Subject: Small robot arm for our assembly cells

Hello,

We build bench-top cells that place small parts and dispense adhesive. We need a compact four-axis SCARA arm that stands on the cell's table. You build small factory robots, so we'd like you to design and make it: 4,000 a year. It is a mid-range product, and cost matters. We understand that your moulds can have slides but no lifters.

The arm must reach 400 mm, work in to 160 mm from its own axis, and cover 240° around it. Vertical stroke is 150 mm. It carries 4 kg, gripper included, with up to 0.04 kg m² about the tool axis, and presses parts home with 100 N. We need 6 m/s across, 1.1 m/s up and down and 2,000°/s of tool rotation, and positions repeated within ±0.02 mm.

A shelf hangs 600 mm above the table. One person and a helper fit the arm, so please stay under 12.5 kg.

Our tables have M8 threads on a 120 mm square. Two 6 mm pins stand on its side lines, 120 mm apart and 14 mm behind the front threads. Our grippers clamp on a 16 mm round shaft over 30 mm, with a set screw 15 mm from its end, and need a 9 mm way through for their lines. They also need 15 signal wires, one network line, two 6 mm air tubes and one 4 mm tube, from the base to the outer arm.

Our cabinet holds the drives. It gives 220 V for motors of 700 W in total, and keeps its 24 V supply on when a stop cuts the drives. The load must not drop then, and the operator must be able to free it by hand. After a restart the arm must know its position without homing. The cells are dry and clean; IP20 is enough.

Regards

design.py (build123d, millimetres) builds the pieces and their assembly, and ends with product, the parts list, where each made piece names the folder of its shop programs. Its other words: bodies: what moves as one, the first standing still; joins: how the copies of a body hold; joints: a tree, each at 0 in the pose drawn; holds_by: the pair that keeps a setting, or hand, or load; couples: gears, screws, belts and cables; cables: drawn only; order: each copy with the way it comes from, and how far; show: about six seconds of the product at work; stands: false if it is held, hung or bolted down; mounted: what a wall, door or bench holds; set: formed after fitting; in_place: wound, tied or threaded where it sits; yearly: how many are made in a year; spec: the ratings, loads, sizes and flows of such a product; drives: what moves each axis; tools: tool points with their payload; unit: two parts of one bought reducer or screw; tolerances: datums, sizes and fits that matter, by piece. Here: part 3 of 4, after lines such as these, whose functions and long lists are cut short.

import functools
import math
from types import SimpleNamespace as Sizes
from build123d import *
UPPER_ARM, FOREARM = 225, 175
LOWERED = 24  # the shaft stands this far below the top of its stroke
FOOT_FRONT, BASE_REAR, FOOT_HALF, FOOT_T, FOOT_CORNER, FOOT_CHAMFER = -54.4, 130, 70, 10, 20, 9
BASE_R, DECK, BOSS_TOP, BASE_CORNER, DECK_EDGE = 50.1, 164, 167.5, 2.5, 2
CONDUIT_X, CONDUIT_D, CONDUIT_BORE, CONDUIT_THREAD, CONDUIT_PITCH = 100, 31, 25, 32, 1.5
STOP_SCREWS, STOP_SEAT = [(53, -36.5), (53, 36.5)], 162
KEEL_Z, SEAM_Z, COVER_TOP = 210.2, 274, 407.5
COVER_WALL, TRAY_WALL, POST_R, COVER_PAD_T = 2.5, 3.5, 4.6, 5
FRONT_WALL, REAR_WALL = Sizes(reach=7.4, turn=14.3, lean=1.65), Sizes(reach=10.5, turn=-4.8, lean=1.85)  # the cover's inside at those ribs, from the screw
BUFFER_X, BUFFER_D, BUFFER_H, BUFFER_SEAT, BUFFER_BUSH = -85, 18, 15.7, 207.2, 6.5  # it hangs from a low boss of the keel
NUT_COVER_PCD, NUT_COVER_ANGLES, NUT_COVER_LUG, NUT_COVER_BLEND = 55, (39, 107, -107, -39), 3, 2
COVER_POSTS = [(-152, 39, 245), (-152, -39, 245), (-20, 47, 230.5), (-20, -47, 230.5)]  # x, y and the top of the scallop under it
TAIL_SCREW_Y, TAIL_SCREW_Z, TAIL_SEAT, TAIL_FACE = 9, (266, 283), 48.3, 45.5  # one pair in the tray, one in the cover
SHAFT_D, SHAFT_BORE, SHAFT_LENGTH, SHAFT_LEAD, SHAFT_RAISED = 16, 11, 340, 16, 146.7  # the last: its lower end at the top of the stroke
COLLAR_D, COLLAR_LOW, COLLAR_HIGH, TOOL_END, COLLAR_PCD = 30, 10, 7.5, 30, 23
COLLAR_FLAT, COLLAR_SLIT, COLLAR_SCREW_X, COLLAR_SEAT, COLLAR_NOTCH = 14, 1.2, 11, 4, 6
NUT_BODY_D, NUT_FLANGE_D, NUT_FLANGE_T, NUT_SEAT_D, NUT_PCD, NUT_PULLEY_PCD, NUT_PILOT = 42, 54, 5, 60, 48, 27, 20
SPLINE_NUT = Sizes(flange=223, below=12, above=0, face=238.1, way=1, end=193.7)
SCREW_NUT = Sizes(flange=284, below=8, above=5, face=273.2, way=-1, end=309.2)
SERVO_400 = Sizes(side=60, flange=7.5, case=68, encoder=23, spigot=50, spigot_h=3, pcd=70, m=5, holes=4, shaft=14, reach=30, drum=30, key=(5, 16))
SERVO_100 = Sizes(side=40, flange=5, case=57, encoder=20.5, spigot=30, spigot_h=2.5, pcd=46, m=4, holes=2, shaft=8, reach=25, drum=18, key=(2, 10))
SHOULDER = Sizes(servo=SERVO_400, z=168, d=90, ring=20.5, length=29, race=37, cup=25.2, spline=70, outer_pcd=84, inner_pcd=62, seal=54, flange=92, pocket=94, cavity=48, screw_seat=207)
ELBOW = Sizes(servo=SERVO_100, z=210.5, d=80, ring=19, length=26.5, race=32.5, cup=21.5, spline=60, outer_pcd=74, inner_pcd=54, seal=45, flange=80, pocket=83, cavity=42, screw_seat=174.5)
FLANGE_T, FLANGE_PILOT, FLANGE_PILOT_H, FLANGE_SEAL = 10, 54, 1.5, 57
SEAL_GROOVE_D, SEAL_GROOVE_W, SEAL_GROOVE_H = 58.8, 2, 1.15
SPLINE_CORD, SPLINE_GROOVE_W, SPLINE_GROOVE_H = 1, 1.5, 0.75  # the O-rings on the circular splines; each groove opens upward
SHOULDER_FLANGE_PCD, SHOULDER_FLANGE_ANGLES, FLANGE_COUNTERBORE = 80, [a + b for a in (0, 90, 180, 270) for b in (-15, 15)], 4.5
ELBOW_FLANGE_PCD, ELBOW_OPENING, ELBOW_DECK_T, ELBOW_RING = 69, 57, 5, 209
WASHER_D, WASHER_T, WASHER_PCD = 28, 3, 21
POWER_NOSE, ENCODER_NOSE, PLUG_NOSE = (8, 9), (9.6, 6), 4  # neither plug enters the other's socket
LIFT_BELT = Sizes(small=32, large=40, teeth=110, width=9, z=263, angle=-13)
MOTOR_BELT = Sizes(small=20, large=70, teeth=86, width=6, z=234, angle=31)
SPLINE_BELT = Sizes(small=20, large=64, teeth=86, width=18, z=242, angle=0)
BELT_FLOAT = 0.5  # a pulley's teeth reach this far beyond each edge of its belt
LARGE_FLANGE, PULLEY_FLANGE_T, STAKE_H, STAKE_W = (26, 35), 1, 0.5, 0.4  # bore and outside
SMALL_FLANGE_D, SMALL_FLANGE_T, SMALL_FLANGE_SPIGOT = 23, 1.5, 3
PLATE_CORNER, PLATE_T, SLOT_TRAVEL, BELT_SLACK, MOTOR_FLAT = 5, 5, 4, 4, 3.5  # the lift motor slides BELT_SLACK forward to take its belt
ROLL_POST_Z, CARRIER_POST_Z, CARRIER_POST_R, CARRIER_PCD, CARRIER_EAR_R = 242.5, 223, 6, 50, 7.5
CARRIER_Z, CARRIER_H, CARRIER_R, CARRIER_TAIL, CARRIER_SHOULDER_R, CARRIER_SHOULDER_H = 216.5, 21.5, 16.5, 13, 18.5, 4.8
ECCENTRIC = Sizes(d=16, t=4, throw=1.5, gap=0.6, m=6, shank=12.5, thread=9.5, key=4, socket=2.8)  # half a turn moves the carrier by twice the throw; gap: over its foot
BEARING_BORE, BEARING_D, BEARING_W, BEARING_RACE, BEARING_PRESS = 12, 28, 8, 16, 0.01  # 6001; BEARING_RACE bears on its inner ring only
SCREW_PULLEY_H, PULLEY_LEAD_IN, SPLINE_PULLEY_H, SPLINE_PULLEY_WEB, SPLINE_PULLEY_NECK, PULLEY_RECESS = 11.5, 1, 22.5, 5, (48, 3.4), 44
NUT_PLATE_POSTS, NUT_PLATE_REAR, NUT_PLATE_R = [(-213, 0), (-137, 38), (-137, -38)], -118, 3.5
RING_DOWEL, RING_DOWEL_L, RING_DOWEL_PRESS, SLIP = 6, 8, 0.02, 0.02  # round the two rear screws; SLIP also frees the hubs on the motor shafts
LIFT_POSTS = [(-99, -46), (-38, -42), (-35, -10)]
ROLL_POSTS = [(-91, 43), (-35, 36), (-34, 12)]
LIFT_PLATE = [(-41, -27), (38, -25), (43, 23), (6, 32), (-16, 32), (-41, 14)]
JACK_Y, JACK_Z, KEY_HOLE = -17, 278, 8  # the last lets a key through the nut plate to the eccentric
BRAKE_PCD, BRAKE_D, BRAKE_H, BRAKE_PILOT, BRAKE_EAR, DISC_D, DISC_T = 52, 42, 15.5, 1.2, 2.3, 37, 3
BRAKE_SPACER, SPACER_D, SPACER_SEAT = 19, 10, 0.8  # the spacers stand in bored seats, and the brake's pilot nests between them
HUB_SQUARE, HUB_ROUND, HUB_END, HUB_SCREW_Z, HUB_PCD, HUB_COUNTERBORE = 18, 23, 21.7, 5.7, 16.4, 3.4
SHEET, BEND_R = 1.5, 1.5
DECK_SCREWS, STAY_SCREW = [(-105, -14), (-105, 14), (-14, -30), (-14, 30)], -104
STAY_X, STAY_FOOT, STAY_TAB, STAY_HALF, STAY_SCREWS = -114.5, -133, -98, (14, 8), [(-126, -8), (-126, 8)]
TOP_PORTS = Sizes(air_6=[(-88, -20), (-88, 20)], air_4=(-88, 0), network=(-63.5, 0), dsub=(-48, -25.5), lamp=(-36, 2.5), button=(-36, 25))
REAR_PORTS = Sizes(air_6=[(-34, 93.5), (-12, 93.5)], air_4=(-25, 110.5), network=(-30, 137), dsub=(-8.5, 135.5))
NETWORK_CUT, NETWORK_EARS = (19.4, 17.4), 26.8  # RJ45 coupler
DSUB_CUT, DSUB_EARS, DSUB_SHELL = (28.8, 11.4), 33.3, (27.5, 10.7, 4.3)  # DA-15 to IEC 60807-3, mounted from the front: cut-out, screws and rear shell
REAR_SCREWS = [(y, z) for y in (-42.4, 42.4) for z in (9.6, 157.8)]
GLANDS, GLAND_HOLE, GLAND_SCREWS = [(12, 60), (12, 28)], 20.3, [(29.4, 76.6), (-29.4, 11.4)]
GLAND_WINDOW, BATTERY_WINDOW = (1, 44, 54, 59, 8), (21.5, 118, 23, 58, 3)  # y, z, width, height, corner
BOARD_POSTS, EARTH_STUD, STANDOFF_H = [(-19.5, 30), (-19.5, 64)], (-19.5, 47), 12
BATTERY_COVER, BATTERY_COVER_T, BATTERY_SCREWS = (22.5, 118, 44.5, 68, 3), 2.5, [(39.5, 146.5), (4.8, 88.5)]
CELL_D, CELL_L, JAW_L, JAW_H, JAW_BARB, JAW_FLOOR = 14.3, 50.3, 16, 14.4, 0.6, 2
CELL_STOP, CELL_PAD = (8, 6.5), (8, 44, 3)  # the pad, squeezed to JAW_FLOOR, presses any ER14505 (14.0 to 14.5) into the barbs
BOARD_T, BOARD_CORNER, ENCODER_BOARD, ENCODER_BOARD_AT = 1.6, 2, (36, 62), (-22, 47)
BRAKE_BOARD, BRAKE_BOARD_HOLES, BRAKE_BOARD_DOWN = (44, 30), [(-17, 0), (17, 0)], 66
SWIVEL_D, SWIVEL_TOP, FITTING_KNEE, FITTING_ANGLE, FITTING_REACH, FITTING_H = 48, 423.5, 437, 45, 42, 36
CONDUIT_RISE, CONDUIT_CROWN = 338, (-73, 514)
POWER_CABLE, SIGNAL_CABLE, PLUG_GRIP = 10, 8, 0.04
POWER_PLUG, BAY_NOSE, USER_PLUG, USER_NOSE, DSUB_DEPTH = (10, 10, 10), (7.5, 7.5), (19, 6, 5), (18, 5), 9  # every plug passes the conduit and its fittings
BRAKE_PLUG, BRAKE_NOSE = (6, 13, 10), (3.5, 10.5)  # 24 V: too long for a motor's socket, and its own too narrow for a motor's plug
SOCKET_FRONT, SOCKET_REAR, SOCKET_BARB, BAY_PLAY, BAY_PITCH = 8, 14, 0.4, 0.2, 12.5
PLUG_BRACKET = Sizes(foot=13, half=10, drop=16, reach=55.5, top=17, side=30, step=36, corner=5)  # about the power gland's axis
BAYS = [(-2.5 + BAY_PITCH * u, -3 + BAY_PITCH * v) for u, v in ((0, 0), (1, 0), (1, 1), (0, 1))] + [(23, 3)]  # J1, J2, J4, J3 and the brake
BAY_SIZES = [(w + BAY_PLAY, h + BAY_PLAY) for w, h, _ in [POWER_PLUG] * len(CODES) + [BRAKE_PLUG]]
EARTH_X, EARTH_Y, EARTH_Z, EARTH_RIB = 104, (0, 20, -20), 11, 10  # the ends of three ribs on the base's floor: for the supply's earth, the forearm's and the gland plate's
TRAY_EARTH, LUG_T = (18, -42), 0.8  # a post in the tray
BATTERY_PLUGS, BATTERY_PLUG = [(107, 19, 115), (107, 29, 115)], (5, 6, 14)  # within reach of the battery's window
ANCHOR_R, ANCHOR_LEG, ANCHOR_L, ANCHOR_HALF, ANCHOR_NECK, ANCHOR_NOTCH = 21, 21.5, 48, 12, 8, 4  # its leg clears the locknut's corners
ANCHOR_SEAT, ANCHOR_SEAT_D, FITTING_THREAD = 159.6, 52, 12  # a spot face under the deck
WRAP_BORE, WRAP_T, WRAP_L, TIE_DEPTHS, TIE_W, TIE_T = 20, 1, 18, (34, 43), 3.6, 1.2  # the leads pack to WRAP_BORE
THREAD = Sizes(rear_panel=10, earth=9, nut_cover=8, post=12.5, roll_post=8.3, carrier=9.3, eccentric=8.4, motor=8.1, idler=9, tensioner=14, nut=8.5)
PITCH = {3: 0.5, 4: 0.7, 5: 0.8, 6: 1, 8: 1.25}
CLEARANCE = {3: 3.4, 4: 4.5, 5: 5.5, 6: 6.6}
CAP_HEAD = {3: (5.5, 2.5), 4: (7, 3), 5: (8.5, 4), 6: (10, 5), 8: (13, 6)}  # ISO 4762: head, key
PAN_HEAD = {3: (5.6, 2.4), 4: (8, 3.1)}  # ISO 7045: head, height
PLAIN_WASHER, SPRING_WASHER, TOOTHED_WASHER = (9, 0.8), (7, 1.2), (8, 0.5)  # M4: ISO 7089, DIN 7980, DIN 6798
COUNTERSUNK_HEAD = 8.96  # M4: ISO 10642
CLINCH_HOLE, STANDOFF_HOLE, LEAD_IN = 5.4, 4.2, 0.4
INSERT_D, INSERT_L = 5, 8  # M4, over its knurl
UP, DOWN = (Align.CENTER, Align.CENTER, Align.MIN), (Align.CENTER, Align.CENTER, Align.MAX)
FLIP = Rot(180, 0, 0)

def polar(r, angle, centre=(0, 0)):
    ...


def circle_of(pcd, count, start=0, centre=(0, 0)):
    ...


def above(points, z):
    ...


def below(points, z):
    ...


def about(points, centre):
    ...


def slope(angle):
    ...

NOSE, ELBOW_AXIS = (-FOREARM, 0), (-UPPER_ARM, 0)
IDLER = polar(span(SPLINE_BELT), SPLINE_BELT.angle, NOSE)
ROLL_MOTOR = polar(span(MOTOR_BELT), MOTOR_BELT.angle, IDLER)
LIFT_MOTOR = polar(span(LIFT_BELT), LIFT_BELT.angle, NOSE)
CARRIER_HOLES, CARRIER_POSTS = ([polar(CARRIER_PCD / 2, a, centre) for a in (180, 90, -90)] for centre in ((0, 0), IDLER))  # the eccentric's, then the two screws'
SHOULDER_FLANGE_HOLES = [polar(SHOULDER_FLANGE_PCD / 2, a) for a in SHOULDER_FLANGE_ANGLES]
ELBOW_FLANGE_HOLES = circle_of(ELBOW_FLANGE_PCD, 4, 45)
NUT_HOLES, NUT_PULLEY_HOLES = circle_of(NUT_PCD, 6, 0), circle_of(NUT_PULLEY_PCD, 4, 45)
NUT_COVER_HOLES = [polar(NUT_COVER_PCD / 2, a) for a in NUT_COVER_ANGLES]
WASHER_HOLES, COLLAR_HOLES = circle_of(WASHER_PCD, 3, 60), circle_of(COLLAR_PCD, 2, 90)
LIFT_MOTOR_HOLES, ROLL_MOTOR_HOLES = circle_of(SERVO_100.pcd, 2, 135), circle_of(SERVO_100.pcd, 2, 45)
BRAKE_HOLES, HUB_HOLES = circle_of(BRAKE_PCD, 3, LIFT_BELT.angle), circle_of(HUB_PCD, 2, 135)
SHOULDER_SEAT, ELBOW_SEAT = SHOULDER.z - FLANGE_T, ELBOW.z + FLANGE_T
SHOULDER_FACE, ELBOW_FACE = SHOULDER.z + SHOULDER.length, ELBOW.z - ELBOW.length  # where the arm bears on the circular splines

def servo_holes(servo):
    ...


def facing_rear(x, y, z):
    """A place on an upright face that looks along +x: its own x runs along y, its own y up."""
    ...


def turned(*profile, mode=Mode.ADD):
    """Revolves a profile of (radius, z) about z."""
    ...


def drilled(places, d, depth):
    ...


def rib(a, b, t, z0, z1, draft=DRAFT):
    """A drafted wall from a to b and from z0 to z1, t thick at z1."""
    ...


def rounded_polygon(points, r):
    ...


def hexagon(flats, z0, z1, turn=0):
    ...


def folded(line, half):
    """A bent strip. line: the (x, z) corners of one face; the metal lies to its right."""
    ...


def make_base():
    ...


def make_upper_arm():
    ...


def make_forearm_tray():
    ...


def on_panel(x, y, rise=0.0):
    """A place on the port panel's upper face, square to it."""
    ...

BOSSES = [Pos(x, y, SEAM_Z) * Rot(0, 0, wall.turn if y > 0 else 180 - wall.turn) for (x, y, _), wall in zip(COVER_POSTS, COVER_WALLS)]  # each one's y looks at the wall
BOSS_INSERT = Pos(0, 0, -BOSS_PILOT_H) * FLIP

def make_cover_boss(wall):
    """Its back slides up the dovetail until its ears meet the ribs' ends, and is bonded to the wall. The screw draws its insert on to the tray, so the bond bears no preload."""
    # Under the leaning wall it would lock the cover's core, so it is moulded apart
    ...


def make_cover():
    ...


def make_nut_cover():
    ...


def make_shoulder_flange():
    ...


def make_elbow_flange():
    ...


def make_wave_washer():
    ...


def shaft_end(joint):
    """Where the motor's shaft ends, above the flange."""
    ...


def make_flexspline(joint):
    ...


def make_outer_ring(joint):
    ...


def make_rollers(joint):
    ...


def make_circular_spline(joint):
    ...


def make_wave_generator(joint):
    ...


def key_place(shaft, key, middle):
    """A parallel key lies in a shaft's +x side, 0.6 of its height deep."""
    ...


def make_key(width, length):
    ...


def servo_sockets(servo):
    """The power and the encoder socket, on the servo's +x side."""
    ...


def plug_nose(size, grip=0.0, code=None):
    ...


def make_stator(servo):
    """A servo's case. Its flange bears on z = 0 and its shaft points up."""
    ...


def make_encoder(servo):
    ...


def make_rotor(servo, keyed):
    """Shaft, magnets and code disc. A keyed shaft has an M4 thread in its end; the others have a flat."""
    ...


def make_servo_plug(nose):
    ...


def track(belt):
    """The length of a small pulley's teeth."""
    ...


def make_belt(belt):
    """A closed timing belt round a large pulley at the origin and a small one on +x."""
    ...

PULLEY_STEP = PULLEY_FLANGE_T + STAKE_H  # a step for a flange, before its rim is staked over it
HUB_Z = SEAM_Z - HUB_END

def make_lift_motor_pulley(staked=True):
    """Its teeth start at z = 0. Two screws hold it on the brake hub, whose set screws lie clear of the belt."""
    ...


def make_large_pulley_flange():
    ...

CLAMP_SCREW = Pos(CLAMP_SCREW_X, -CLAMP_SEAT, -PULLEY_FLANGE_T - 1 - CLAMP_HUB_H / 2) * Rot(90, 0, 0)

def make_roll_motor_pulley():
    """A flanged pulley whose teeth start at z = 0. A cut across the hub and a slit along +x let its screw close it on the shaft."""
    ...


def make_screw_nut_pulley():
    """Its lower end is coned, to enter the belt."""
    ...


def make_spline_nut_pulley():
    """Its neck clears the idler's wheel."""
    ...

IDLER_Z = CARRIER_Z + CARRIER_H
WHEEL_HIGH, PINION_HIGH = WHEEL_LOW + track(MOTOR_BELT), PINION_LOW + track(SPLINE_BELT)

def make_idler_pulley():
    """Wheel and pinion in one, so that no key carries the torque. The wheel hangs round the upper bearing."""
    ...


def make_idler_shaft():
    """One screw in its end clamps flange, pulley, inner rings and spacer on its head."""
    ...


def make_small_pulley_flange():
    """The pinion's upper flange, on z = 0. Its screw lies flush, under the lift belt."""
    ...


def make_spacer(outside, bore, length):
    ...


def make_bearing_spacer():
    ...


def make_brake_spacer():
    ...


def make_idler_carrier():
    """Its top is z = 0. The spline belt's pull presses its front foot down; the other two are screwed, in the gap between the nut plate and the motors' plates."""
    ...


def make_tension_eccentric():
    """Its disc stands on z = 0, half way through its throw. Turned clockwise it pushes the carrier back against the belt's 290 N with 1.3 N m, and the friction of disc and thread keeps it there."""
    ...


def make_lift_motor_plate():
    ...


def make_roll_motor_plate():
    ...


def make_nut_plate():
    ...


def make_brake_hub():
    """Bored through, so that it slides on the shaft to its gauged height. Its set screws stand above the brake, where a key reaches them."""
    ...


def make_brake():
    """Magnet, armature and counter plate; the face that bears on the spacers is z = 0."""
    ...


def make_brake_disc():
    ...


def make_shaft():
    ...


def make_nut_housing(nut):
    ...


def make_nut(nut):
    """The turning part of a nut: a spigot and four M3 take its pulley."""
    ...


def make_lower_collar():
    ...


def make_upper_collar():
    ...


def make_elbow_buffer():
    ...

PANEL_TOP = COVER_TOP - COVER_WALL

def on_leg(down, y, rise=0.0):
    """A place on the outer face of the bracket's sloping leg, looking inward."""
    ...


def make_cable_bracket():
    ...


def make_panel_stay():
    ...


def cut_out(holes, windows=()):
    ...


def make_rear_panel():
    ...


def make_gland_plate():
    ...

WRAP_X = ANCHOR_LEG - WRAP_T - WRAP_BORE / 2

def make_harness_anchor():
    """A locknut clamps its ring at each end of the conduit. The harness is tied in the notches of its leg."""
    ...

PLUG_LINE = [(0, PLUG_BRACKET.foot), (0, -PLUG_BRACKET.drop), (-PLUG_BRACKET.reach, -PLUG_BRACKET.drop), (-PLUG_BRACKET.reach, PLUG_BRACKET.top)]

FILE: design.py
def make_plug_bracket():
    """The power gland's nut clamps its foot, and its face carries the sockets of the four motors and the brake."""
    s = PLUG_BRACKET
    with BuildPart() as bracket:
        folded(PLUG_LINE, s.side)
        with BuildSketch(Plane.XY.offset(-s.drop)):
            Polygon((0, -s.foot), (0, s.foot), (-s.step, s.foot), (-s.step, s.side), (-s.reach, s.side), (-s.reach, -s.half), (-s.step, -s.half), (-s.step, -s.foot), align=None)
        extrude(amount=s.drop + s.top, mode=Mode.INTERSECT)
        chamfer(bracket.edges().filter_by(Axis.X).group_by(Axis.Z)[-2], s.corner)
        drilled([facing_rear(0, 0, 0)], GLAND_HOLE, SHEET)
        for (y, z), size in zip(BAYS, BAY_SIZES):
            with Locations((-s.reach, y, z)):
                Box(4 * SHEET, *size, mode=Mode.SUBTRACT)
    return bracket.part


def cell_room(length):
    """The cell's room between the jaws, from their lower end upward, with the slide's draft."""
    axis = Plane((BATTERY_WINDOW[0] - BATTERY_COVER[0], -JAW_L / 2 - 1, -CELL_D / 2 - JAW_FLOOR), z_dir=(0, 1, 0))
    return Solid.make_cone(CELL_D / 2, CELL_D / 2 + length * slope(0.5), length, axis)


def battery_cover_body():
    y, z, width, height, corner = BATTERY_COVER
    cell, mouth = BATTERY_WINDOW[0] - y, CELL_D / 2 - JAW_BARB
    with BuildPart() as cover:
        with BuildSketch():
            RectangleRounded(width, height, corner)
            cut_out([(*p, CLEARANCE[4]) for p in about(BATTERY_SCREWS, (y, z))])
        extrude(amount=BATTERY_COVER_T)
        for side in (-1, 1):  # two jaws snap over the cell, and a stop stands at each of its ends
            section = [(mouth - 0.2, 0), (CELL_D / 2 + 1.6, 0), (CELL_D / 2 + 1.3, -JAW_H), (CELL_D / 2 + 0.4, -JAW_H), (mouth, 1.6 - JAW_H)]
            add(Solid.make_loft([Wire.make_polygon([(cell + side * u, end * (JAW_L / 2 + v * slope(1)), v) for u, v in section]) for end in (-1, 1)]))
            add(rib(*[(cell + end * CELL_STOP[0] / 2, side * (CELL_L / 2 + 0.8)) for end in (-1, 1)], 1.2, 0, -CELL_STOP[1], 1))
    return cover.part


def make_battery_cover():
    """Its inner face is z = 0, about its middle."""
    with BuildPart() as cover:
        add(battery_cover_body())
        add(cell_room(JAW_L + 2), mode=Mode.SUBTRACT)
    return cover.part


def make_board(size, holes):
    with BuildPart() as board:
        with BuildSketch():
            RectangleRounded(*size, BOARD_CORNER)
            cut_out([(*p, 3.2) for p in holes])
        extrude(amount=BOARD_T)
    return board.part


ENCODER_BOARD_HOLES = [(-y, z) for y, z in about(BOARD_POSTS, ENCODER_BOARD_AT)]


def make_encoder_board():
    return make_board(ENCODER_BOARD, ENCODER_BOARD_HOLES)


def make_brake_board():
    return make_board(BRAKE_BOARD, BRAKE_BOARD_HOLES)


# ---------------------------------------------------------------- Ports and fittings. Each bears on z = 0 and points up
def make_air_fitting(tube, thread, flats):
    with BuildPart() as fitting:
        hexagon(flats, 0, 6)
        turned((tube / 2, -13), (thread / 2 - 1.5, -13), (thread / 2 - 1.5, -11), (thread / 2, -11), (thread / 2, 0), (tube / 2 + 2.6, 0), (tube / 2 + 2.6, 9.5), (tube / 2 + 1.4, 9.5), (tube / 2 + 1.4, 10.5), (tube / 2 + 2.6, 10.5), (tube / 2 + 2.6, 12), (tube / 2, 12))
        drilled([Pos(0, 0, 12)], tube, 25)
    return fitting.part


def make_thin_nut(thread, flats, height):
    with BuildPart() as nut:
        hexagon(flats, 0, height)
        drilled([Pos(0, 0, height)], thread, height)
    return nut.part


def make_network_socket():
    with BuildPart() as socket:
        with BuildSketch():
            RectangleRounded(21, 22, 1)
            SlotCenterToCenter(NETWORK_EARS, 7)
            cut_out([(*p, 3.2) for p in circle_of(NETWORK_EARS, 2)])
        extrude(amount=2.5)
        Box(NETWORK_CUT[0] - 0.6, NETWORK_CUT[1] - 0.6, 22, align=DOWN)
        with Locations((0, 0, 2.5), (0, 0, -14)):
            Box(8.4, 11.9, 9, align=DOWN, mode=Mode.SUBTRACT)
            with Locations((4.5, 0, 0)):
                Box(4, 6, 9, align=DOWN, mode=Mode.SUBTRACT)
    return socket.part


def make_dsub_socket():
    with BuildPart() as socket:
        with BuildSketch():
            RectangleRounded(39.2, 12.5, 1)
            cut_out([(*p, 3.1) for p in circle_of(DSUB_EARS, 2)])
        extrude(amount=1)
        extrude(rounded_polygon([(-12.9, -4), (12.9, -4), (11.5, 4), (-11.5, 4)], 2), 6.5)
        with BuildSketch():
            RectangleRounded(*DSUB_SHELL[:2], 2)
        extrude(amount=-DSUB_SHELL[2])
        Box(22, 8, DSUB_DEPTH, align=DOWN)
        extrude(Pos(0, 0, -DSUB_DEPTH) * FLIP * plug_nose(USER_NOSE), -PLUG_NOSE, mode=Mode.SUBTRACT)
        drilled([Pos(2.74 * (k - 7) / 2, 1.42 if k % 2 else -1.42, 6.5) for k in range(15)], 1.2, 4)
    return socket.part


def make_jack_screw():
    with BuildPart() as screw:
        hexagon(4.75, 0, 5)
        Cylinder(1.5, 6, align=DOWN)
        drilled([Pos(0, 0, 5)], 2.5, 4)
    return screw.part


def make_lamp():
    with BuildPart() as lamp:
        turned((0, -12), (5, -12), (5, -9), (6, -9), (6, 0), (10, 0), (10, 11), (0, 11))
        with Locations((0, 0, 11)):
            Sphere(10, arc_size1=0, align=UP)
    return lamp.part


def make_button():
    with BuildPart() as button:
        turned((0, -14), (5, -14), (5, -9), (6, -9), (6, 0), (7, 0), (7, 1), (6, 2), (4.4, 2), (4.4, 1), (4.2, 1), (4.2, 3), (0, 3.3))
    return button.part


def make_gland(cable):
    with BuildPart() as gland:  # M20 x 1.5
        hexagon(24, 0, 5)
        hexagon(24, 10, 22, 15)
        turned((0, -9), (10, -9), (10, 22), (11.8, 22), (11, 25.5), (8.5, 28), (0, 28))
        drilled([Pos(0, 0, 28)], cable, 37)
    return gland.part


def conduit_nut(z):
    """The rings and the ribbed cap that grip the conduit, from z up."""
    turned((0, z), (24, z), (24, z + 2.5), (19.5, z + 2.5), (19.5, z + 6), (24, z + 6), (24, z + 9.5), (21.5, z + 9.5), (21.5, z + 12), (22.6, z + 12), (22.6, z + 25), (21, z + 27), (0, z + 27))
    with Locations((0, 0, z + 12.5)), PolarLocations(22.6, 18):
        Box(2, 3.6, 12, align=UP)
    with Locations((0, 0, z + 2.5)), PolarLocations(20.5, 6):
        Box(5, 4, 3.5, align=UP)
    drilled([Pos(0, 0, z + 27)], CONDUIT_D + 0.2, 20)


def make_conduit_fitting():
    with BuildPart() as fitting:  # M32 x 1.5
        hexagon(46, 0, 5, 30)
        turned((0, -FITTING_THREAD), (CONDUIT_THREAD / 2, -FITTING_THREAD), (CONDUIT_THREAD / 2, 0), (20, 0), (20, 9), (0, 9))
        conduit_nut(FITTING_H - 27)
        drilled([Pos(0, 0, FITTING_H)], CONDUIT_BORE + 1, FITTING_H + FITTING_THREAD)
    return fitting.part


def make_conduit_elbow():
    knee, bend = FITTING_KNEE - SWIVEL_TOP, 20
    cap = Pos(0, 0, knee) * Rot(0, FITTING_ANGLE, 0)
    with BuildPart() as head:
        conduit_nut(FITTING_REACH - 27)
    with BuildLine() as way:
        FilletPolyline((0, 0, 0), (0, 0, knee), (cap * Pos(0, 0, FITTING_REACH - 19)).position, radius=bend)
    with BuildPart() as elbow:  # M32 x 1.5
        with BuildSketch():
            Circle(18)
        sweep(path=way.wire())
        with BuildSketch(Plane.XY.offset(3.5)):  # the square catch for a spanner
            with Locations((-11, 0)):
                RectangleRounded(20, 30, 2)
        extrude(amount=12.5)
        Cylinder(CONDUIT_THREAD / 2, 9, align=DOWN)
        add(cap * head.part)
        with BuildSketch():
            Circle(CONDUIT_BORE / 2 + 0.5)
        sweep(path=way.wire(), mode=Mode.SUBTRACT)
        drilled([Pos()], CONDUIT_BORE + 1, 9)
        drilled([cap * Pos(0, 0, FITTING_REACH)], CONDUIT_D + 0.2, 20)
    return elbow.part


def swivel_race(play):
    return [(18.5 + play, 5 - play), (18.5 + play, 7 - play), (20.5 + play, 7 - play), (20.5 + play, 10 + play), (18.5 + play, 10 + play), (18.5 + play, 14)]


def make_swivel_base():
    with BuildPart() as base:
        turned((CONDUIT_BORE / 2 + 0.5, -9), (CONDUIT_THREAD / 2, -9), (CONDUIT_THREAD / 2, 0), (SWIVEL_D / 2, 0), (SWIVEL_D / 2, 14), *swivel_race(0.1)[::-1], (CONDUIT_BORE / 2 + 0.5, 4.9))
        with Locations((0, 0, 3)), PolarLocations(SWIVEL_D / 2, 8, 22.5):  # recesses for a hook spanner
            Box(3, 4, 2.5, align=UP, mode=Mode.SUBTRACT)
    return base.part


def make_swivel_ring():
    top, thread = SWIVEL_TOP - PANEL_TOP, CONDUIT_THREAD / 2
    with BuildPart() as ring:
        turned((CONDUIT_BORE / 2 + 0.5, 5), *swivel_race(0)[:-1], (18.5, 14.4), (SWIVEL_D / 2, 14.4), (SWIVEL_D / 2, top - 0.6), (SWIVEL_D / 2 - 0.6, top), (thread, top), (thread, top - 10.5), (CONDUIT_BORE / 2 + 0.5, top - 10.5))
    return ring.part


def make_cell():
    with BuildPart() as cell:
        turned((0, 0), (CELL_D / 2 - 0.4, 0), (CELL_D / 2, 0.5), (CELL_D / 2, 48.6), (CELL_D / 2 - 0.4, 49.1), (2.55, 49.1), (2.55, CELL_L), (0, CELL_L))
    return cell.part


def make_cell_pad():
    with BuildPart() as pad:
        Box(*CELL_PAD, align=DOWN)
    return pad.part


def make_socket(body, nose, code=None):
    """Its flange bears on z = 0, and two barbs snap behind the sheet."""
    width, height, _ = body
    barb = (width + BAY_PLAY) / 2 + SOCKET_BARB
    with BuildPart() as socket:
        with Locations((0, 0, -SOCKET_REAR)):
            Box(width, height, SOCKET_REAR + SOCKET_FRONT, align=UP)
        Box(width + 2, height + 2, 1.5, align=DOWN)
        with BuildSketch(Plane.XZ):
            Polygon((-barb, SHEET), (barb, SHEET), (width / 2, SHEET + 3), (-width / 2, SHEET + 3), align=None)
        extrude(amount=2, both=True)
        extrude(Pos(0, 0, SOCKET_FRONT) * plug_nose(nose, 0, code), -PLUG_NOSE, mode=Mode.SUBTRACT)
    return socket.part


def make_plug(body, nose, code=None):
    with BuildPart() as plug:
        Box(*body, align=UP)
        extrude(plug_nose(nose, PLUG_GRIP, code), -PLUG_NOSE)
    return plug.part


def make_earth_lug():
    with BuildPart() as lug:
        with BuildSketch():
            Circle(4)
            with Locations((7, 0)):
                Rectangle(10, 4)
            Circle(2.15, mode=Mode.SUBTRACT)
        extrude(amount=LUG_T)
    return lug.part


def make_battery_plug():
    with BuildPart() as plug:
        Box(*BATTERY_PLUG, align=UP)
    return plug.part


def make_harness_wrap():
    """Rubber tape round the leads, which keeps the ties from pinching the air tubes."""
    return make_spacer(WRAP_BORE + 2 * WRAP_T, WRAP_BORE, WRAP_L)


def make_cable_tie():
    """Drawn tight round the wrapped harness, at the origin, and the neck of the anchor's leg."""
    r = WRAP_BORE / 2 + WRAP_T
    x, y = polar(r, 2 * math.degrees(math.atan2(ANCHOR_NECK, r)))
    with BuildSketch() as bundle:
        Circle(r)
        Polygon((x, -y), (r, -ANCHOR_NECK), (r + SHEET, -ANCHOR_NECK), (r + SHEET, ANCHOR_NECK), (r, ANCHOR_NECK), (x, y), align=None)
    with BuildPart() as tie:
        with BuildSketch():
            offset(bundle.sketch, TIE_T)
            with Locations((r + SHEET + 2, 0)):
                Rectangle(4, 5)
            add(bundle.sketch, mode=Mode.SUBTRACT)
        extrude(amount=TIE_W / 2, both=True)
    return tie.part

# ---------------------------------------------------------------- Standard parts
def shank(m, length, top=0.0):
    tip = min(0.12 * m, 0.6)
    return [(0, -length), (m / 2 - tip, -length), (m / 2, tip - length), (m / 2, top)]


def hex_socket(key, top, depth):
    with BuildSketch(Plane.XY.offset(top)) as socket:
        RegularPolygon(key / 2, 6, major_radius=False)
    extrude(socket.sketch, -depth, mode=Mode.SUBTRACT)


@functools.cache
def make_cap_screw(m, length):
    head, key = CAP_HEAD[m]
    with BuildPart() as screw:
        turned(*shank(m, length), (head / 2, 0), (head / 2, 0.9 * m), (0.45 * head, m), (0, m))
        hex_socket(key, m, 0.55 * m)
    return screw.part


@functools.cache
def make_pan_screw(m, length):
    head, height = PAN_HEAD[m]
    with BuildPart() as screw:
        turned(*shank(m, length), (head / 2, 0), (head / 2, 0.45 * height), (0.43 * head, 0.78 * height), (0.29 * head, height), (0, height))
        with Locations((0, 0, height)), PolarLocations(0, 2, angular_range=180):
            Box(0.52 * head, 0.12 * head, 0.55 * height, align=DOWN, mode=Mode.SUBTRACT)
    return screw.part


def make_countersunk_screw(length):
    """M4; the top of its head is z = 0."""
    with BuildPart() as screw:
        turned(*shank(4, length, 2 - COUNTERSUNK_HEAD / 2), (COUNTERSUNK_HEAD / 2, 0), (0, 0))
        hex_socket(2.5, 0, 1.8)
    return screw.part


def make_washer_screw(screw, washer):
    """A screw with a captive washer, whose underside is z = 0."""
    with BuildPart() as whole:
        Cylinder(washer[0] / 2, washer[1], align=UP)
        with Locations((0, 0, washer[1])):
            add(screw)
    return whole.part


def make_washer_nut():
    """An M4 nut with a captive toothed washer, whose underside is z = 0."""
    d, t = TOOTHED_WASHER
    with BuildPart() as nut:
        Cylinder(d / 2, t, align=UP)
        hexagon(7, t, t + 3.2)
        drilled([Pos(0, 0, t + 3.2)], 4, t + 3.2)
    return nut.part


def make_set_screw(m, length):
    with BuildPart() as screw:
        turned(*shank(m, length), (0, 0))
        hex_socket(m / 2, 0, 0.39 * length)
    return screw.part


def make_hexagon_bolt():
    with BuildPart() as bolt:
        turned(*shank(4, 16), (0, 0))
        hexagon(7, 0, 2.8)
    return bolt.part


def make_clinch_nut():
    with BuildPart() as nut:
        turned((2, -0.9), (CLINCH_HOLE / 2, -0.9), (CLINCH_HOLE / 2, 0), (3.95, 0), (3.95, 2), (2, 2))
    return nut.part


def make_insert():
    with BuildPart() as insert:
        turned((2, 0), (INSERT_D / 2, 0), (INSERT_D / 2, -INSERT_L), (2, -INSERT_L))
    return insert.part


def make_stud():
    with BuildPart() as stud:
        turned((0, 0), (2, 0), (2, 7.5), (1.55, 8), (0, 8))
    return stud.part


def make_o_ring(bore, cord):
    with BuildPart() as ring:
        Torus((bore + cord) / 2, cord / 2)
    return ring.part


def make_bearing_ring(inner):
    """Half of a 6001 ball bearing; the outer ring carries the shields."""
    land, rim = 8.55, 11.5
    with BuildPart() as ring:
        if inner:
            turned((BEARING_BORE / 2, 0), (land, 0), (land, BEARING_W), (BEARING_BORE / 2, BEARING_W))
        else:
            turned((rim, 0), (BEARING_D / 2, 0), (BEARING_D / 2, BEARING_W), (rim, BEARING_W), (rim, BEARING_W - 0.3), (land + 0.05, BEARING_W - 0.3), (land + 0.05, 0.3), (rim, 0.3))
    return ring.part


# ---------------------------------------------------------------- Where things stand
FORE, WRIST = Pos(-UPPER_ARM, 0, 0), Pos(-UPPER_ARM - FOREARM, 0, 0)
AT_SHOULDER, AT_ELBOW = Pos(0, 0, SHOULDER.z), FORE * Pos(0, 0, ELBOW.z) * Rot(0, 0, 90) * FLIP
JOINTS = ((AT_SHOULDER, SHOULDER), (AT_ELBOW, ELBOW))
SHOULDER_SERVO, ELBOW_SERVO = AT_SHOULDER * Pos(0, 0, -FLANGE_T), AT_ELBOW * Pos(0, 0, -FLANGE_T)
AT_LIFT, AT_ROLL, AT_IDLER = FORE * Pos(*LIFT_MOTOR), FORE * Pos(*ROLL_MOTOR), FORE * Pos(*IDLER)
LIFT_SERVO, ROLL_SERVO = AT_LIFT * Pos(0, 0, SEAM_Z + PLATE_T) * FLIP, AT_ROLL * Pos(0, 0, ROLL_POST_Z + PLATE_T) * FLIP
LIFT_TURN, ROLL_TURN = Rot(0, 0, LIFT_BELT.angle), Rot(0, 0, MOTOR_BELT.angle)  # puts a groove under each belt's tooth
LIFT_PULLEY, ROLL_PULLEY = AT_LIFT * LIFT_TURN * Pos(0, 0, LIFT_BELT.z - BELT_FLOAT), AT_ROLL * ROLL_TURN * Pos(0, 0, MOTOR_BELT.z - BELT_FLOAT)
AT_HUB, AT_BRAKE = AT_LIFT * LIFT_TURN * Pos(0, 0, HUB_Z), AT_LIFT * Pos(0, 0, SEAM_Z + SPACER_SEAT - BRAKE_SPACER)
AT_SHAFT = WRIST * Pos(0, 0, SHAFT_RAISED - LOWERED)
COLLARS = ((AT_SHAFT * Pos(0, 0, TOOL_END), COLLAR_LOW), (AT_SHAFT * Pos(0, 0, SHAFT_LENGTH - COLLAR_HIGH) * Rot(0, 0, -90), COLLAR_HIGH))
COLLAR_SCREWS = [at * Pos(COLLAR_SCREW_X, -COLLAR_SEAT, height / 2) * Rot(90, 0, 0) for at, height in COLLARS]
AT_BRAKE_BOARD = FORE * on_leg(BRAKE_BOARD_DOWN, 0, STANDOFF_H) * Rot(0, 0, 180)
AT_ENCODER_BOARD = facing_rear(BASE_REAR + 2 * SHEET - STANDOFF_H, *ENCODER_BOARD_AT) * Rot(0, 180, 0)
AT_CELL = Pos(BASE_REAR + SHEET - JAW_FLOOR - CELL_D / 2, BATTERY_WINDOW[0], BATTERY_WINDOW[1] - CELL_L / 2)
AT_PLUG_BRACKET = Pos(BASE_REAR + SHEET, *GLANDS[0])
SOCKETS = [AT_PLUG_BRACKET * facing_rear(SHEET - PLUG_BRACKET.reach, *bay) * FLIP for bay in BAYS]
PLUGS = [socket * Pos(0, 0, SOCKET_FRONT) for socket in SOCKETS]
ANCHORS = [Pos(CONDUIT_X, 0, ANCHOR_SEAT) * Rot(0, 0, 180), FORE * Pos(0, 0, PANEL_TOP - SHEET) * Rot(0, 0, 90)]
EARTHS = [*(facing_rear(EARTH_X, y, EARTH_Z) * Rot(0, 0, 90) for y in EARTH_Y), FORE * Pos(*TRAY_EARTH, SEAM_Z) * Rot(0, 0, 180)]


def top(point, rise=0.0):
    return FORE * on_panel(*point, rise)


def rear(point, rise=0.0):
    return facing_rear(BASE_REAR + SHEET + rise, *point)


def ports(name):
    """A user port's places, first on the forearm and then on the base."""
    listed = lambda v: v if isinstance(v, list) else [v]
    return [top(p) for p in listed(getattr(TOP_PORTS, name))] + [rear(p) * Rot(0, 0, 90 * (name in ("network", "dsub"))) for p in listed(getattr(REAR_PORTS, name))]


def behind(place):
    """The same place on the sheet's other face, looking the other way."""
    return place * Pos(0, 0, -SHEET) * FLIP


def ears(name, spacing):
    return [place * Pos(x, y) for place in ports(name) for x, y in circle_of(spacing, 2)]


def hub_screws(length):
    """Two set screws: one on the motor shaft's flat, one beside it."""
    return [AT_HUB * Rot(0, 0, a) * facing_rear(r + length, 0, HUB_SCREW_Z) for a, r in ((0, MOTOR_FLAT), (90, SERVO_100.shaft / 2))]


def placed(piece, places):
    return [place * piece for place in places]


if __name__ == "__main__":
    stator_100, encoder_100, flat_rotor = make_stator(SERVO_100), make_encoder(SERVO_100), make_rotor(SERVO_100, False)
    servos = ((SHOULDER_SERVO, SERVO_400), (ELBOW_SERVO, SERVO_100), (LIFT_SERVO, SERVO_100), (ROLL_SERVO, SERVO_100))
    wrist_screws = [at * p for at, holes, z in ((AT_LIFT, LIFT_MOTOR_HOLES, SEAM_Z), (AT_ROLL, ROLL_MOTOR_HOLES, ROLL_POST_Z)) for p in above(holes, z + PLATE_T + SERVO_100.flange)]
    plate_posts = [FORE * p for posts, z in ((LIFT_POSTS, SEAM_Z + PLATE_T), (ROLL_POSTS, ROLL_POST_Z + PLATE_T), (CARRIER_POSTS[1:], CARRIER_POST_Z + PLATE_T)) for p in above(posts, z)]
    tail = [(y, z) for z in TAIL_SCREW_Z for y in (-TAIL_SCREW_Y, TAIL_SCREW_Y)]
    board_posts = [FORE * on_leg(BRAKE_BOARD_DOWN + d, y) for d, y in BRAKE_BOARD_HOLES] + [rear(p, SHEET) * FLIP for p in BOARD_POSTS]
    jack = FORE * facing_rear(LIFT_MOTOR[0] + LIFT_PLATE[0][0] - 2.8, JACK_Y, JACK_Z)
    assembly = Compound(children=[
        Pos() * make_base(),  # Base-1
        Pos() * make_upper_arm(),  # Upper arm-1
        FORE * make_forearm_tray(),  # Forearm tray-1
        FORE * make_cover(),  # Cover-1
        WRIST * Pos(0, 0, KEEL_Z) * make_nut_cover(),  # Nut cover-1
        *placed(make_cap_screw(8, 12), above(STOP_SCREWS, STOP_SEAT)),  # Stop screw
        FORE * Pos(BUFFER_X, 0, BUFFER_SEAT) * make_elbow_buffer(),  # Elbow buffer-1
        FORE * Pos(BUFFER_X, 0, BUFFER_SEAT - BUFFER_BUSH) * FLIP * make_cap_screw(6, 16),  # Buffer screw-1

        AT_SHOULDER * make_shoulder_flange(),  # Shoulder flange-1
        *placed(make_cap_screw(4, 12), above(SHOULDER_FLANGE_HOLES, SHOULDER.z - FLANGE_COUNTERBORE)),  # Shoulder flange screw
        SHOULDER_SERVO * make_stator(SERVO_400),  # Shoulder stator-1
        SHOULDER_SERVO * make_encoder(SERVO_400),  # Shoulder encoder-1
        SHOULDER_SERVO * make_rotor(SERVO_400, True),  # Shoulder rotor-1
        SHOULDER_SERVO * key_place(SERVO_400.shaft, SERVO_400.key[0], SERVO_400.reach - 1.5 - SERVO_400.key[1] / 2).location * make_key(*SERVO_400.key),  # Shoulder key-1
        *placed(make_cap_screw(5, 16), [SHOULDER_SERVO * p for p in below(servo_holes(SERVO_400), -SERVO_400.flange)]),  # Shoulder motor screw
        AT_SHOULDER * make_flexspline(SHOULDER),  # Shoulder flexspline-1
        AT_SHOULDER * make_outer_ring(SHOULDER),  # Shoulder bearing ring-1
        AT_SHOULDER * make_rollers(SHOULDER),  # Shoulder rollers-1
        AT_SHOULDER * make_circular_spline(SHOULDER),  # Shoulder circular spline-1
        AT_SHOULDER * make_wave_generator(SHOULDER),  # Shoulder wave generator-1
        Pos(0, 0, SHOULDER_FACE - SPLINE_GROOVE_H / 2) * make_o_ring(SHOULDER.seal, SPLINE_CORD),  # Shoulder O-ring-1

        AT_ELBOW * make_elbow_flange(),  # Elbow flange-1
        *placed(make_cap_screw(5, 12), [FORE * p for p in above(ELBOW_FLANGE_HOLES, ELBOW_SEAT + ELBOW_DECK_T)]),  # Elbow flange screw
        ELBOW_SERVO * stator_100,  # Elbow stator-1
        ELBOW_SERVO * encoder_100,  # Elbow encoder-1
        ELBOW_SERVO * make_rotor(SERVO_100, True),  # Elbow rotor-1
        ELBOW_SERVO * key_place(SERVO_100.shaft, SERVO_100.key[0], SERVO_100.reach - 1.5 - SERVO_100.key[1] / 2).location * make_key(*SERVO_100.key),  # Elbow key-1
        AT_ELBOW * make_flexspline(ELBOW),  # Elbow flexspline-1
        AT_ELBOW * make_outer_ring(ELBOW),  # Elbow bearing ring-1
        AT_ELBOW * make_rollers(ELBOW),  # Elbow rollers-1
        AT_ELBOW * make_circular_spline(ELBOW),  # Elbow circular spline-1
        AT_ELBOW * make_wave_generator(ELBOW),  # Elbow wave generator-1
        FORE * Pos(0, 0, ELBOW_FACE - SPLINE_GROOVE_H / 2) * make_o_ring(ELBOW.seal, SPLINE_CORD),  # Elbow O-ring-1

        *placed(make_o_ring(FLANGE_SEAL, 1.5), [at * Pos(0, 0, -SEAL_GROOVE_H / 2) for at, _ in JOINTS]),  # Flange O-ring
        *placed(make_cap_screw(3, 25), [at * p for at, joint in JOINTS for p in above(circle_of(joint.outer_pcd, 12), joint.ring)]),  # Reducer screw
        *placed(make_cap_screw(3, 16), above(circle_of(SHOULDER.inner_pcd, 16), SHOULDER.screw_seat) + below(circle_of(ELBOW.inner_pcd, 16, 0, ELBOW_AXIS), ELBOW.screw_seat)),  # Arm screw
        *placed(make_wave_washer(), [at * Pos(0, 0, shaft_end(joint)) for at, joint in JOINTS]),  # Wave washer
        *placed(make_cap_screw(3, 10), [at * p for at, joint in JOINTS for p in above(WASHER_HOLES, shaft_end(joint) + WASHER_T)]),  # Washer screw
        *placed(make_cap_screw(4, 12), [at * Pos(0, 0, shaft_end(joint) + WASHER_T) for at, joint in JOINTS]),  # Retaining screw
        *placed(make_washer_screw(make_cap_screw(4, 12), SPRING_WASHER), [ELBOW_SERVO * p for p in below(servo_holes(SERVO_100), -SERVO_100.flange)] + wrist_screws),  # Motor screw
        *placed(make_servo_plug(POWER_NOSE), [at * servo_sockets(servo)[0] for at, servo in servos]),  # Servo plug
        *placed(make_servo_plug(ENCODER_NOSE), [at * servo_sockets(servo)[1] for at, servo in servos]),  # Encoder plug

        *placed(stator_100, [LIFT_SERVO, ROLL_SERVO]),  # Wrist stator
        *placed(encoder_100, [LIFT_SERVO, ROLL_SERVO]),  # Wrist encoder
        *placed(flat_rotor, [LIFT_SERVO * Rot(0, 0, -LIFT_BELT.angle), ROLL_SERVO * Rot(0, 0, -MOTOR_BELT.angle)]),  # Wrist rotor
        AT_LIFT * Pos(0, 0, SEAM_Z) * make_lift_motor_plate(),  # Lift motor plate-1
        AT_ROLL * Pos(0, 0, ROLL_POST_Z) * make_roll_motor_plate(),  # Roll motor plate-1
        *placed(make_washer_screw(make_cap_screw(4, 12), PLAIN_WASHER), plate_posts[:6]),  # Plate screw
        *placed(make_washer_screw(make_cap_screw(4, 14), PLAIN_WASHER), plate_posts[6:]),  # Carrier screw
        LIFT_PULLEY * make_lift_motor_pulley(),  # Lift motor pulley-1
        *placed(make_large_pulley_flange(), [LIFT_PULLEY * Pos(0, 0, z) for z in (-PULLEY_FLANGE_T, track(LIFT_BELT))]),  # Large pulley flange
        AT_HUB * make_brake_hub(),  # Brake hub-1
        *placed(make_cap_screw(3, 16), [LIFT_PULLEY * p for p in above(HUB_HOLES, track(LIFT_BELT) + PULLEY_STEP - HUB_COUNTERBORE)]),  # Hub screw
        *placed(make_set_screw(4, 5), hub_screws(5)),  # Lift set screw
        AT_BRAKE * make_brake(),  # Brake-1
        AT_BRAKE * LIFT_TURN * Pos(0, 0, -0.05) * make_brake_disc(),  # Brake disc-1
        *placed(make_brake_spacer(), [AT_BRAKE * p for p in above(BRAKE_HOLES, 0)]),  # Brake spacer
        *placed(make_cap_screw(4, 25), [AT_BRAKE * p for p in below(BRAKE_HOLES, -BRAKE_EAR)]),  # Brake screw
        WRIST * LIFT_TURN * Pos(0, 0, LIFT_BELT.z) * make_belt(LIFT_BELT),  # Lift belt-1
        jack * make_hexagon_bolt(),  # Tension screw-1
        FORE * facing_rear(NUT_PLATE_REAR, JACK_Y, JACK_Z) * make_thin_nut(4, 7, 3.2),  # Tension nut-1

        ROLL_PULLEY * make_roll_motor_pulley(),  # Roll motor pulley-1
        ROLL_PULLEY * CLAMP_SCREW * make_cap_screw(3, 10),  # Clamp screw-1
        AT_IDLER * ROLL_TURN * Pos(0, 0, MOTOR_BELT.z) * make_belt(MOTOR_BELT),  # Motor belt-1
        AT_IDLER * Pos(0, 0, IDLER_Z) * make_idler_carrier(),  # Idler carrier-1
        FORE * Pos(*CARRIER_POSTS[0], CARRIER_POST_Z + PLATE_T + ECCENTRIC.gap) * make_tension_eccentric(),  # Tension eccentric-1
        *placed(make_bearing_ring(False), [AT_IDLER * Pos(0, 0, CARRIER_Z + z) for z in (0, CARRIER_H - BEARING_W)]),  # Idler outer ring
        *placed(make_bearing_ring(True), [AT_IDLER * Pos(0, 0, CARRIER_Z + z) for z in (0, CARRIER_H - BEARING_W)]),  # Idler inner ring
        AT_IDLER * Pos(0, 0, CARRIER_Z + BEARING_W) * make_bearing_spacer(),  # Bearing spacer-1
        AT_IDLER * Pos(0, 0, IDLER_Z) * make_idler_shaft(),  # Idler shaft-1
        AT_IDLER * Pos(0, 0, IDLER_Z) * make_idler_pulley(),  # Idler pulley-1
        AT_IDLER * Pos(0, 0, IDLER_Z + PINION_HIGH) * make_small_pulley_flange(),  # Small pulley flange-1
        AT_IDLER * Pos(0, 0, IDLER_Z + PINION_HIGH + SMALL_FLANGE_T) * make_countersunk_screw(12),  # Idler screw-1
        WRIST * Pos(0, 0, SPLINE_BELT.z) * make_belt(SPLINE_BELT),  # Spline belt-1

        WRIST * Pos(0, 0, SPLINE_NUT.flange) * make_nut_housing(SPLINE_NUT),  # Spline nut bearing-1
        WRIST * Pos(0, 0, SPLINE_NUT.flange) * make_nut(SPLINE_NUT),  # Spline nut-1
        WRIST * Pos(0, 0, SPLINE_NUT.face) * make_spline_nut_pulley(),  # Spline nut pulley-1
        *placed(make_cap_screw(3, 10), [WRIST * p for p in above(NUT_PULLEY_HOLES, SPLINE_NUT.face + SPLINE_PULLEY_WEB)]),  # Spline pulley screw
        WRIST * Pos(0, 0, SEAM_Z) * make_nut_plate(),  # Nut plate-1
        *placed(make_spacer(RING_DOWEL, 4.3, RING_DOWEL_L), [FORE * p for p in above(NUT_PLATE_POSTS[1:], SEAM_Z - RING_DOWEL_L / 2)]),  # Ring dowel
        *placed(make_cap_screw(4, 20), [FORE * p for p in above(NUT_PLATE_POSTS, SCREW_NUT.flange)]),  # Nut plate screw
        WRIST * Pos(0, 0, SCREW_NUT.flange) * make_nut_housing(SCREW_NUT),  # Screw nut bearing-1
        WRIST * LIFT_TURN * Pos(0, 0, SCREW_NUT.flange) * make_nut(SCREW_NUT),  # Screw nut-1
        WRIST * LIFT_TURN * Pos(0, 0, SCREW_NUT.face - SCREW_PULLEY_H) * make_screw_nut_pulley(),  # Screw nut pulley-1
        *placed(make_cap_screw(3, 16), [WRIST * LIFT_TURN * p for p in below(NUT_PULLEY_HOLES, SCREW_NUT.face - SCREW_PULLEY_H)]),  # Lift pulley screw
        *placed(make_cap_screw(3, 12), [WRIST * p for nut in (SPLINE_NUT, SCREW_NUT) for p in above(NUT_HOLES, nut.flange + NUT_FLANGE_T)]),  # Nut flange screw
        AT_SHAFT * make_shaft(),  # Shaft-1
        COLLARS[0][0] * make_lower_collar(),  # Lower collar-1
        COLLARS[1][0] * make_upper_collar(),  # Upper collar-1
        *placed(make_cap_screw(3, 10), COLLAR_SCREWS),  # Collar screw
        *placed(make_pan_screw(3, 10), [WRIST * p for p in below(NUT_COVER_HOLES, KEEL_Z - NUT_COVER_LUG)]),  # Nut cover screw

        FORE * make_cable_bracket(),  # Cable bracket-1
        FORE * make_panel_stay(),  # Panel stay-1
        *placed(make_pan_screw(4, 8), [FORE * p for p in above(STAY_SCREWS, SCREW_NUT.flange + SHEET)] + [top((STAY_SCREW, 0))]),  # Stay screw
        *placed(make_clinch_nut(), [behind(top(p)) for p in DECK_SCREWS] + [behind(FORE * facing_rear(TAIL_FACE, *p)) for p in tail] + [behind(top((STAY_SCREW, 0), -SHEET))] + [behind(rear(p)) for p in GLAND_SCREWS + BATTERY_SCREWS]),  # Clinch nut
        *placed(make_pan_screw(4, 10), [FORE * facing_rear(TAIL_SEAT, *p) for p in tail[:2]]),  # Bracket screw
        *placed(make_pan_screw(4, 10), [top(p, COVER_WALL) for p in DECK_SCREWS] + [FORE * facing_rear(TAIL_SEAT, *p) for p in tail[2:]]),  # Cover screw
        *placed(make_cover_boss(FRONT_WALL), [FORE * p for p in BOSSES[:2]]),  # Cover boss
        *placed(make_cover_boss(REAR_WALL), [FORE * p for p in BOSSES[2:]]),  # Rear cover boss
        *placed(make_insert(), [FORE * p * BOSS_INSERT for p in BOSSES]),  # Cover insert
        *placed(make_pan_screw(4, 12), [FORE * p for p in below(COVER_POSTS, SEAM_Z - COVER_PAD_T)]),  # Post screw
        *placed(make_air_fitting(6, 14, 17), ports("air_6")),  # Air fitting 6
        *placed(make_air_fitting(4, 12, 14), [p * Rot(0, 0, 30) for p in ports("air_4")]),  # Air fitting 4
        *placed(make_thin_nut(14, 17, 4), [behind(p) for p in ports("air_6")]),  # Bulkhead nut
        *placed(make_thin_nut(12, 14, 3), [behind(p) * Rot(0, 0, 30) for p in ports("air_4") + [top(TOP_PORTS.lamp), top(TOP_PORTS.button)]]),  # Panel nut
        *placed(make_network_socket(), ports("network")),  # Network socket
        *placed(make_pan_screw(3, 8), [p * Pos(0, 0, 2.5) for p in ears("network", NETWORK_EARS)]),  # Socket screw
        *placed(make_dsub_socket(), ports("dsub")),  # D-sub socket
        *placed(make_plug(USER_PLUG, USER_NOSE), [p * Pos(0, 0, -DSUB_DEPTH) * FLIP for p in ports("dsub")]),  # User plug
        *placed(make_jack_screw(), [p * Pos(0, 0, 1) for p in ears("dsub", DSUB_EARS)]),  # Jack screw
        *placed(make_thin_nut(3, 5.5, 2.4), [behind(p) * Rot(0, 0, 30) for p in ears("network", NETWORK_EARS) + ears("dsub", DSUB_EARS)]),  # Socket nut
        top(TOP_PORTS.lamp) * make_lamp(),  # Lamp-1
        top(TOP_PORTS.button) * make_button(),  # Brake button-1
        *placed(make_spacer(STANDOFF_HOLE, 3, STANDOFF_H), board_posts),  # Standoff
        AT_BRAKE_BOARD * make_brake_board(),  # Brake board-1
        AT_ENCODER_BOARD * make_encoder_board(),  # Encoder board-1
        *placed(make_pan_screw(3, 6), [p * Pos(0, 0, STANDOFF_H + BOARD_T) for p in board_posts]),  # Board screw
        top((0, 0)) * make_swivel_base(),  # Swivel base-1
        top((0, 0)) * make_swivel_ring(),  # Swivel ring-1
        *placed(make_harness_anchor(), ANCHORS),  # Harness anchor
        *placed(make_thin_nut(CONDUIT_THREAD, 36, 4), [behind(p) * Rot(0, 0, 30) for p in ANCHORS]),  # Conduit nut
        *placed(make_harness_wrap(), [p * Pos(WRAP_X, 0, -ANCHOR_L) for p in ANCHORS]),  # Harness wrap
        *placed(make_cable_tie(), [p * Pos(WRAP_X, 0, -depth) for p in ANCHORS for depth in TIE_DEPTHS]),  # Cable tie
        FORE * Pos(0, 0, SWIVEL_TOP) * make_conduit_elbow(),  # Conduit elbow-1
        Pos(CONDUIT_X, 0, DECK) * make_conduit_fitting(),  # Conduit fitting-1

        rear((0, 0), -SHEET) * make_rear_panel(),  # Rear panel-1
        *placed(make_pan_screw(4, 10), [rear(p) for p in REAR_SCREWS]),  # Rear panel screw
        rear((0, 0)) * make_gland_plate(),  # Gland plate-1
        rear(BATTERY_COVER[:2]) * make_battery_cover(),  # Battery cover-1
        *placed(make_pan_screw(4, 8), [rear(p, SHEET) for p in GLAND_SCREWS] + [rear(p, BATTERY_COVER_T) for p in BATTERY_SCREWS]),  # Lid screw
        rear(BATTERY_WINDOW[:2]) * make_cell_pad(),  # Cell pad-1
        AT_CELL * make_cell(),  # Battery-1
        rear(GLANDS[0], SHEET) * make_gland(POWER_CABLE),  # Power gland-1
        rear(GLANDS[1], SHEET) * make_gland(SIGNAL_CABLE),  # Signal gland-1
        *placed(make_thin_nut(20, 24, 3.5), [behind(rear(GLANDS[0])), behind(rear(GLANDS[1], SHEET))]),  # Gland nut
        rear(EARTH_STUD, SHEET) * FLIP * make_stud(),  # Earth stud-1
        *placed(make_earth_lug(), [behind(rear(EARTH_STUD, SHEET)), *EARTHS]),  # Earth lug
        *placed(make_washer_screw(make_pan_screw(4, 8), TOOTHED_WASHER), [p * Pos(0, 0, LUG_T) for p in EARTHS]),  # Earth screw
        behind(rear(EARTH_STUD, SHEET - LUG_T)) * make_washer_nut(),  # Earth nut-1
        AT_PLUG_BRACKET * make_plug_bracket(),  # Plug bracket-1
        SOCKETS[0] * make_socket(POWER_PLUG, BAY_NOSE, "A"),  # Power socket A-1
        SOCKETS[1] * make_socket(POWER_PLUG, BAY_NOSE, "B"),  # Power socket B-1
        SOCKETS[2] * make_socket(POWER_PLUG, BAY_NOSE, "C"),  # Power socket C-1
        SOCKETS[3] * make_socket(POWER_PLUG, BAY_NOSE, "D"),  # Power socket D-1
        SOCKETS[4] * make_socket(BRAKE_PLUG, BRAKE_NOSE),  # Brake socket-1
        PLUGS[0] * make_plug(POWER_PLUG, BAY_NOSE, "A"),  # Power plug A-1
        PLUGS[1] * make_plug(POWER_PLUG, BAY_NOSE, "B"),  # Power plug B-1
        PLUGS[2] * make_plug(POWER_PLUG, BAY_NOSE, "C"),  # Power plug C-1
        PLUGS[3] * make_plug(POWER_PLUG, BAY_NOSE, "D"),  # Power plug D-1

        PLUGS[4] * make_plug(BRAKE_PLUG, BRAKE_NOSE),  # Brake plug-1
        *placed(make_battery_plug(), [Pos(*p) for p in BATTERY_PLUGS]),  # Battery plug
    ])


# ---------------------------------------------------------------- The product
def copies(name, first, last=None):
    """copies("Pin", 3) are Pin-1 to Pin-3; copies("Pin", 4, 6) are Pin-4 to Pin-6."""
    return [f"{name}-{k}" for k in (range(first, last + 1) if last else range(1, first + 1))]


def made(material, finish, folder):
    return {"folder": folder, "material": material, "finish": finish}


def unit(name, grams, finish, material="steel", threads=()):
    return {"bought": name, "grams": grams, "finish": finish, "material": material, **({"threads": list(threads)} if threads else {})}


def thread(male, d, z0, z1, points=((0, 0),), pitch=None):
    return [{"male": male, "d": d, "pitch": pitch or PITCH[d], "from": [x, y, z0], "to": [x, y, z1]} for x, y in points]


def servo_pieces(name, title, servo, grams, keyed):
    end = thread(False, 4, servo.reach, servo.reach - 11) if keyed else ()
    return {f"{name} stator": unit(title, grams[0], "black paint"), f"{name} rotor": unit(title, grams[1], "steel", threads=end), f"{name} encoder": unit(title, grams[2], "dark grey plastic", "PBT-GF30")}


def reducer_pieces(name, title, joint, grams):
    return {f"{name} flexspline": unit(title, grams[0], "steel"), f"{name} bearing ring": unit(title, grams[1], "blackened steel"), f"{name} rollers": unit(title, grams[2], "chrome"),
            f"{name} circular spline": unit(title, grams[3], "steel", threads=thread(False, 3, joint.length, joint.length - 8, circle_of(joint.inner_pcd, 16))),
            f"{name} wave generator": unit(title, grams[4], "steel", threads=thread(False, 3, shaft_end(joint), shaft_end(joint) - 9, WASHER_HOLES))}


def nut_threads(nut):
    return thread(False, 3, nut.face - nut.flange, nut.face - nut.flange - THREAD.nut * nut.way, NUT_PULLEY_HOLES)


def put(names, way=(0, 0, 1), travel=60):
    return {"put": [names] if isinstance(names, str) else names, "from": list(way), "travel": travel}


def aside(name, first, *steps):
    return {"group": name, "steps": [{"put": [first] if isinstance(first, str) else first}, *steps]}


def tied(k):
    return [{"put": [f"Harness wrap-{k}"], "in_place": "wound"}, {"put": copies("Cable tie", 2 * k - 1, 2 * k), "in_place": "tied"}]


def servo_of(name, k=1):
    return [f"{name} {part}-{k}" for part in ("stator", "rotor", "encoder")]


def reducer_of(name):
    return [f"{name} {part}-1" for part in ("flexspline", "bearing ring", "rollers", "circular spline")]


def way_of(place):
    return tuple(round(v, 5) for v in (place * Pos(0, 0, 1)).position - place.position)


def back(way):
    return tuple(-v for v in way)


def through(body, place, way=None):
    """A point of a cable: a place and its z, or a point and a direction."""
    point = place.position if isinstance(place, Location) else place
    return [body, [round(v, 2) for v in point], list(way or way_of(place))]


UPWARD, DOWNWARD, REARWARD, FORWARD = (0, 0, 1), (0, 0, -1), (1, 0, 0), (-1, 0, 0)
OFF_PANEL, OFF_LEG = way_of(top(TOP_PORTS.lamp)), way_of(AT_BRAKE_BOARD)
ELBOW_MOUTH = FORE * Pos(0, 0, FITTING_KNEE) * Rot(0, FITTING_ANGLE, 0)


def arch(a=0.0, b=0.0):
    """The conduit's arch, or a lane in it: a toward the outside of the arch, b along y."""
    return [through("base", (CONDUIT_X + a, b, CONDUIT_RISE), UPWARD), through("upper arm", (CONDUIT_CROWN[0], b, CONDUIT_CROWN[1] + a), FORWARD), through("swivel", ELBOW_MOUTH * Pos(-a, b, FITTING_REACH) * FLIP)]


def harness(d, finish, lane, start, end):
    """A lead from the base into the forearm. It is rated for 360 degrees of twist a metre, and lies loose over the 0.7 m from wrap to wrap."""
    a, b = lane
    low, high = ([(anchor * Pos(WRAP_X, 0, z)).position for z in (-ANCHOR_L, WRAP_L - ANCHOR_L)] for anchor in ANCHORS)
    run = [*(through("base", p + Vector(a, b), UPWARD) for p in low), through("base", (CONDUIT_X + a, b, DECK - 0.5), UPWARD), *arch(a, b),
           *(through("forearm", (-UPPER_ARM - a, b, z), DOWNWARD) for z in (SWIVEL_TOP - 2, PANEL_TOP + 3)), *(through("forearm", p + Vector(-a, b), DOWNWARD) for p in high[::-1])]
    return {"d": d, "finish": finish, "through": start + run + end}
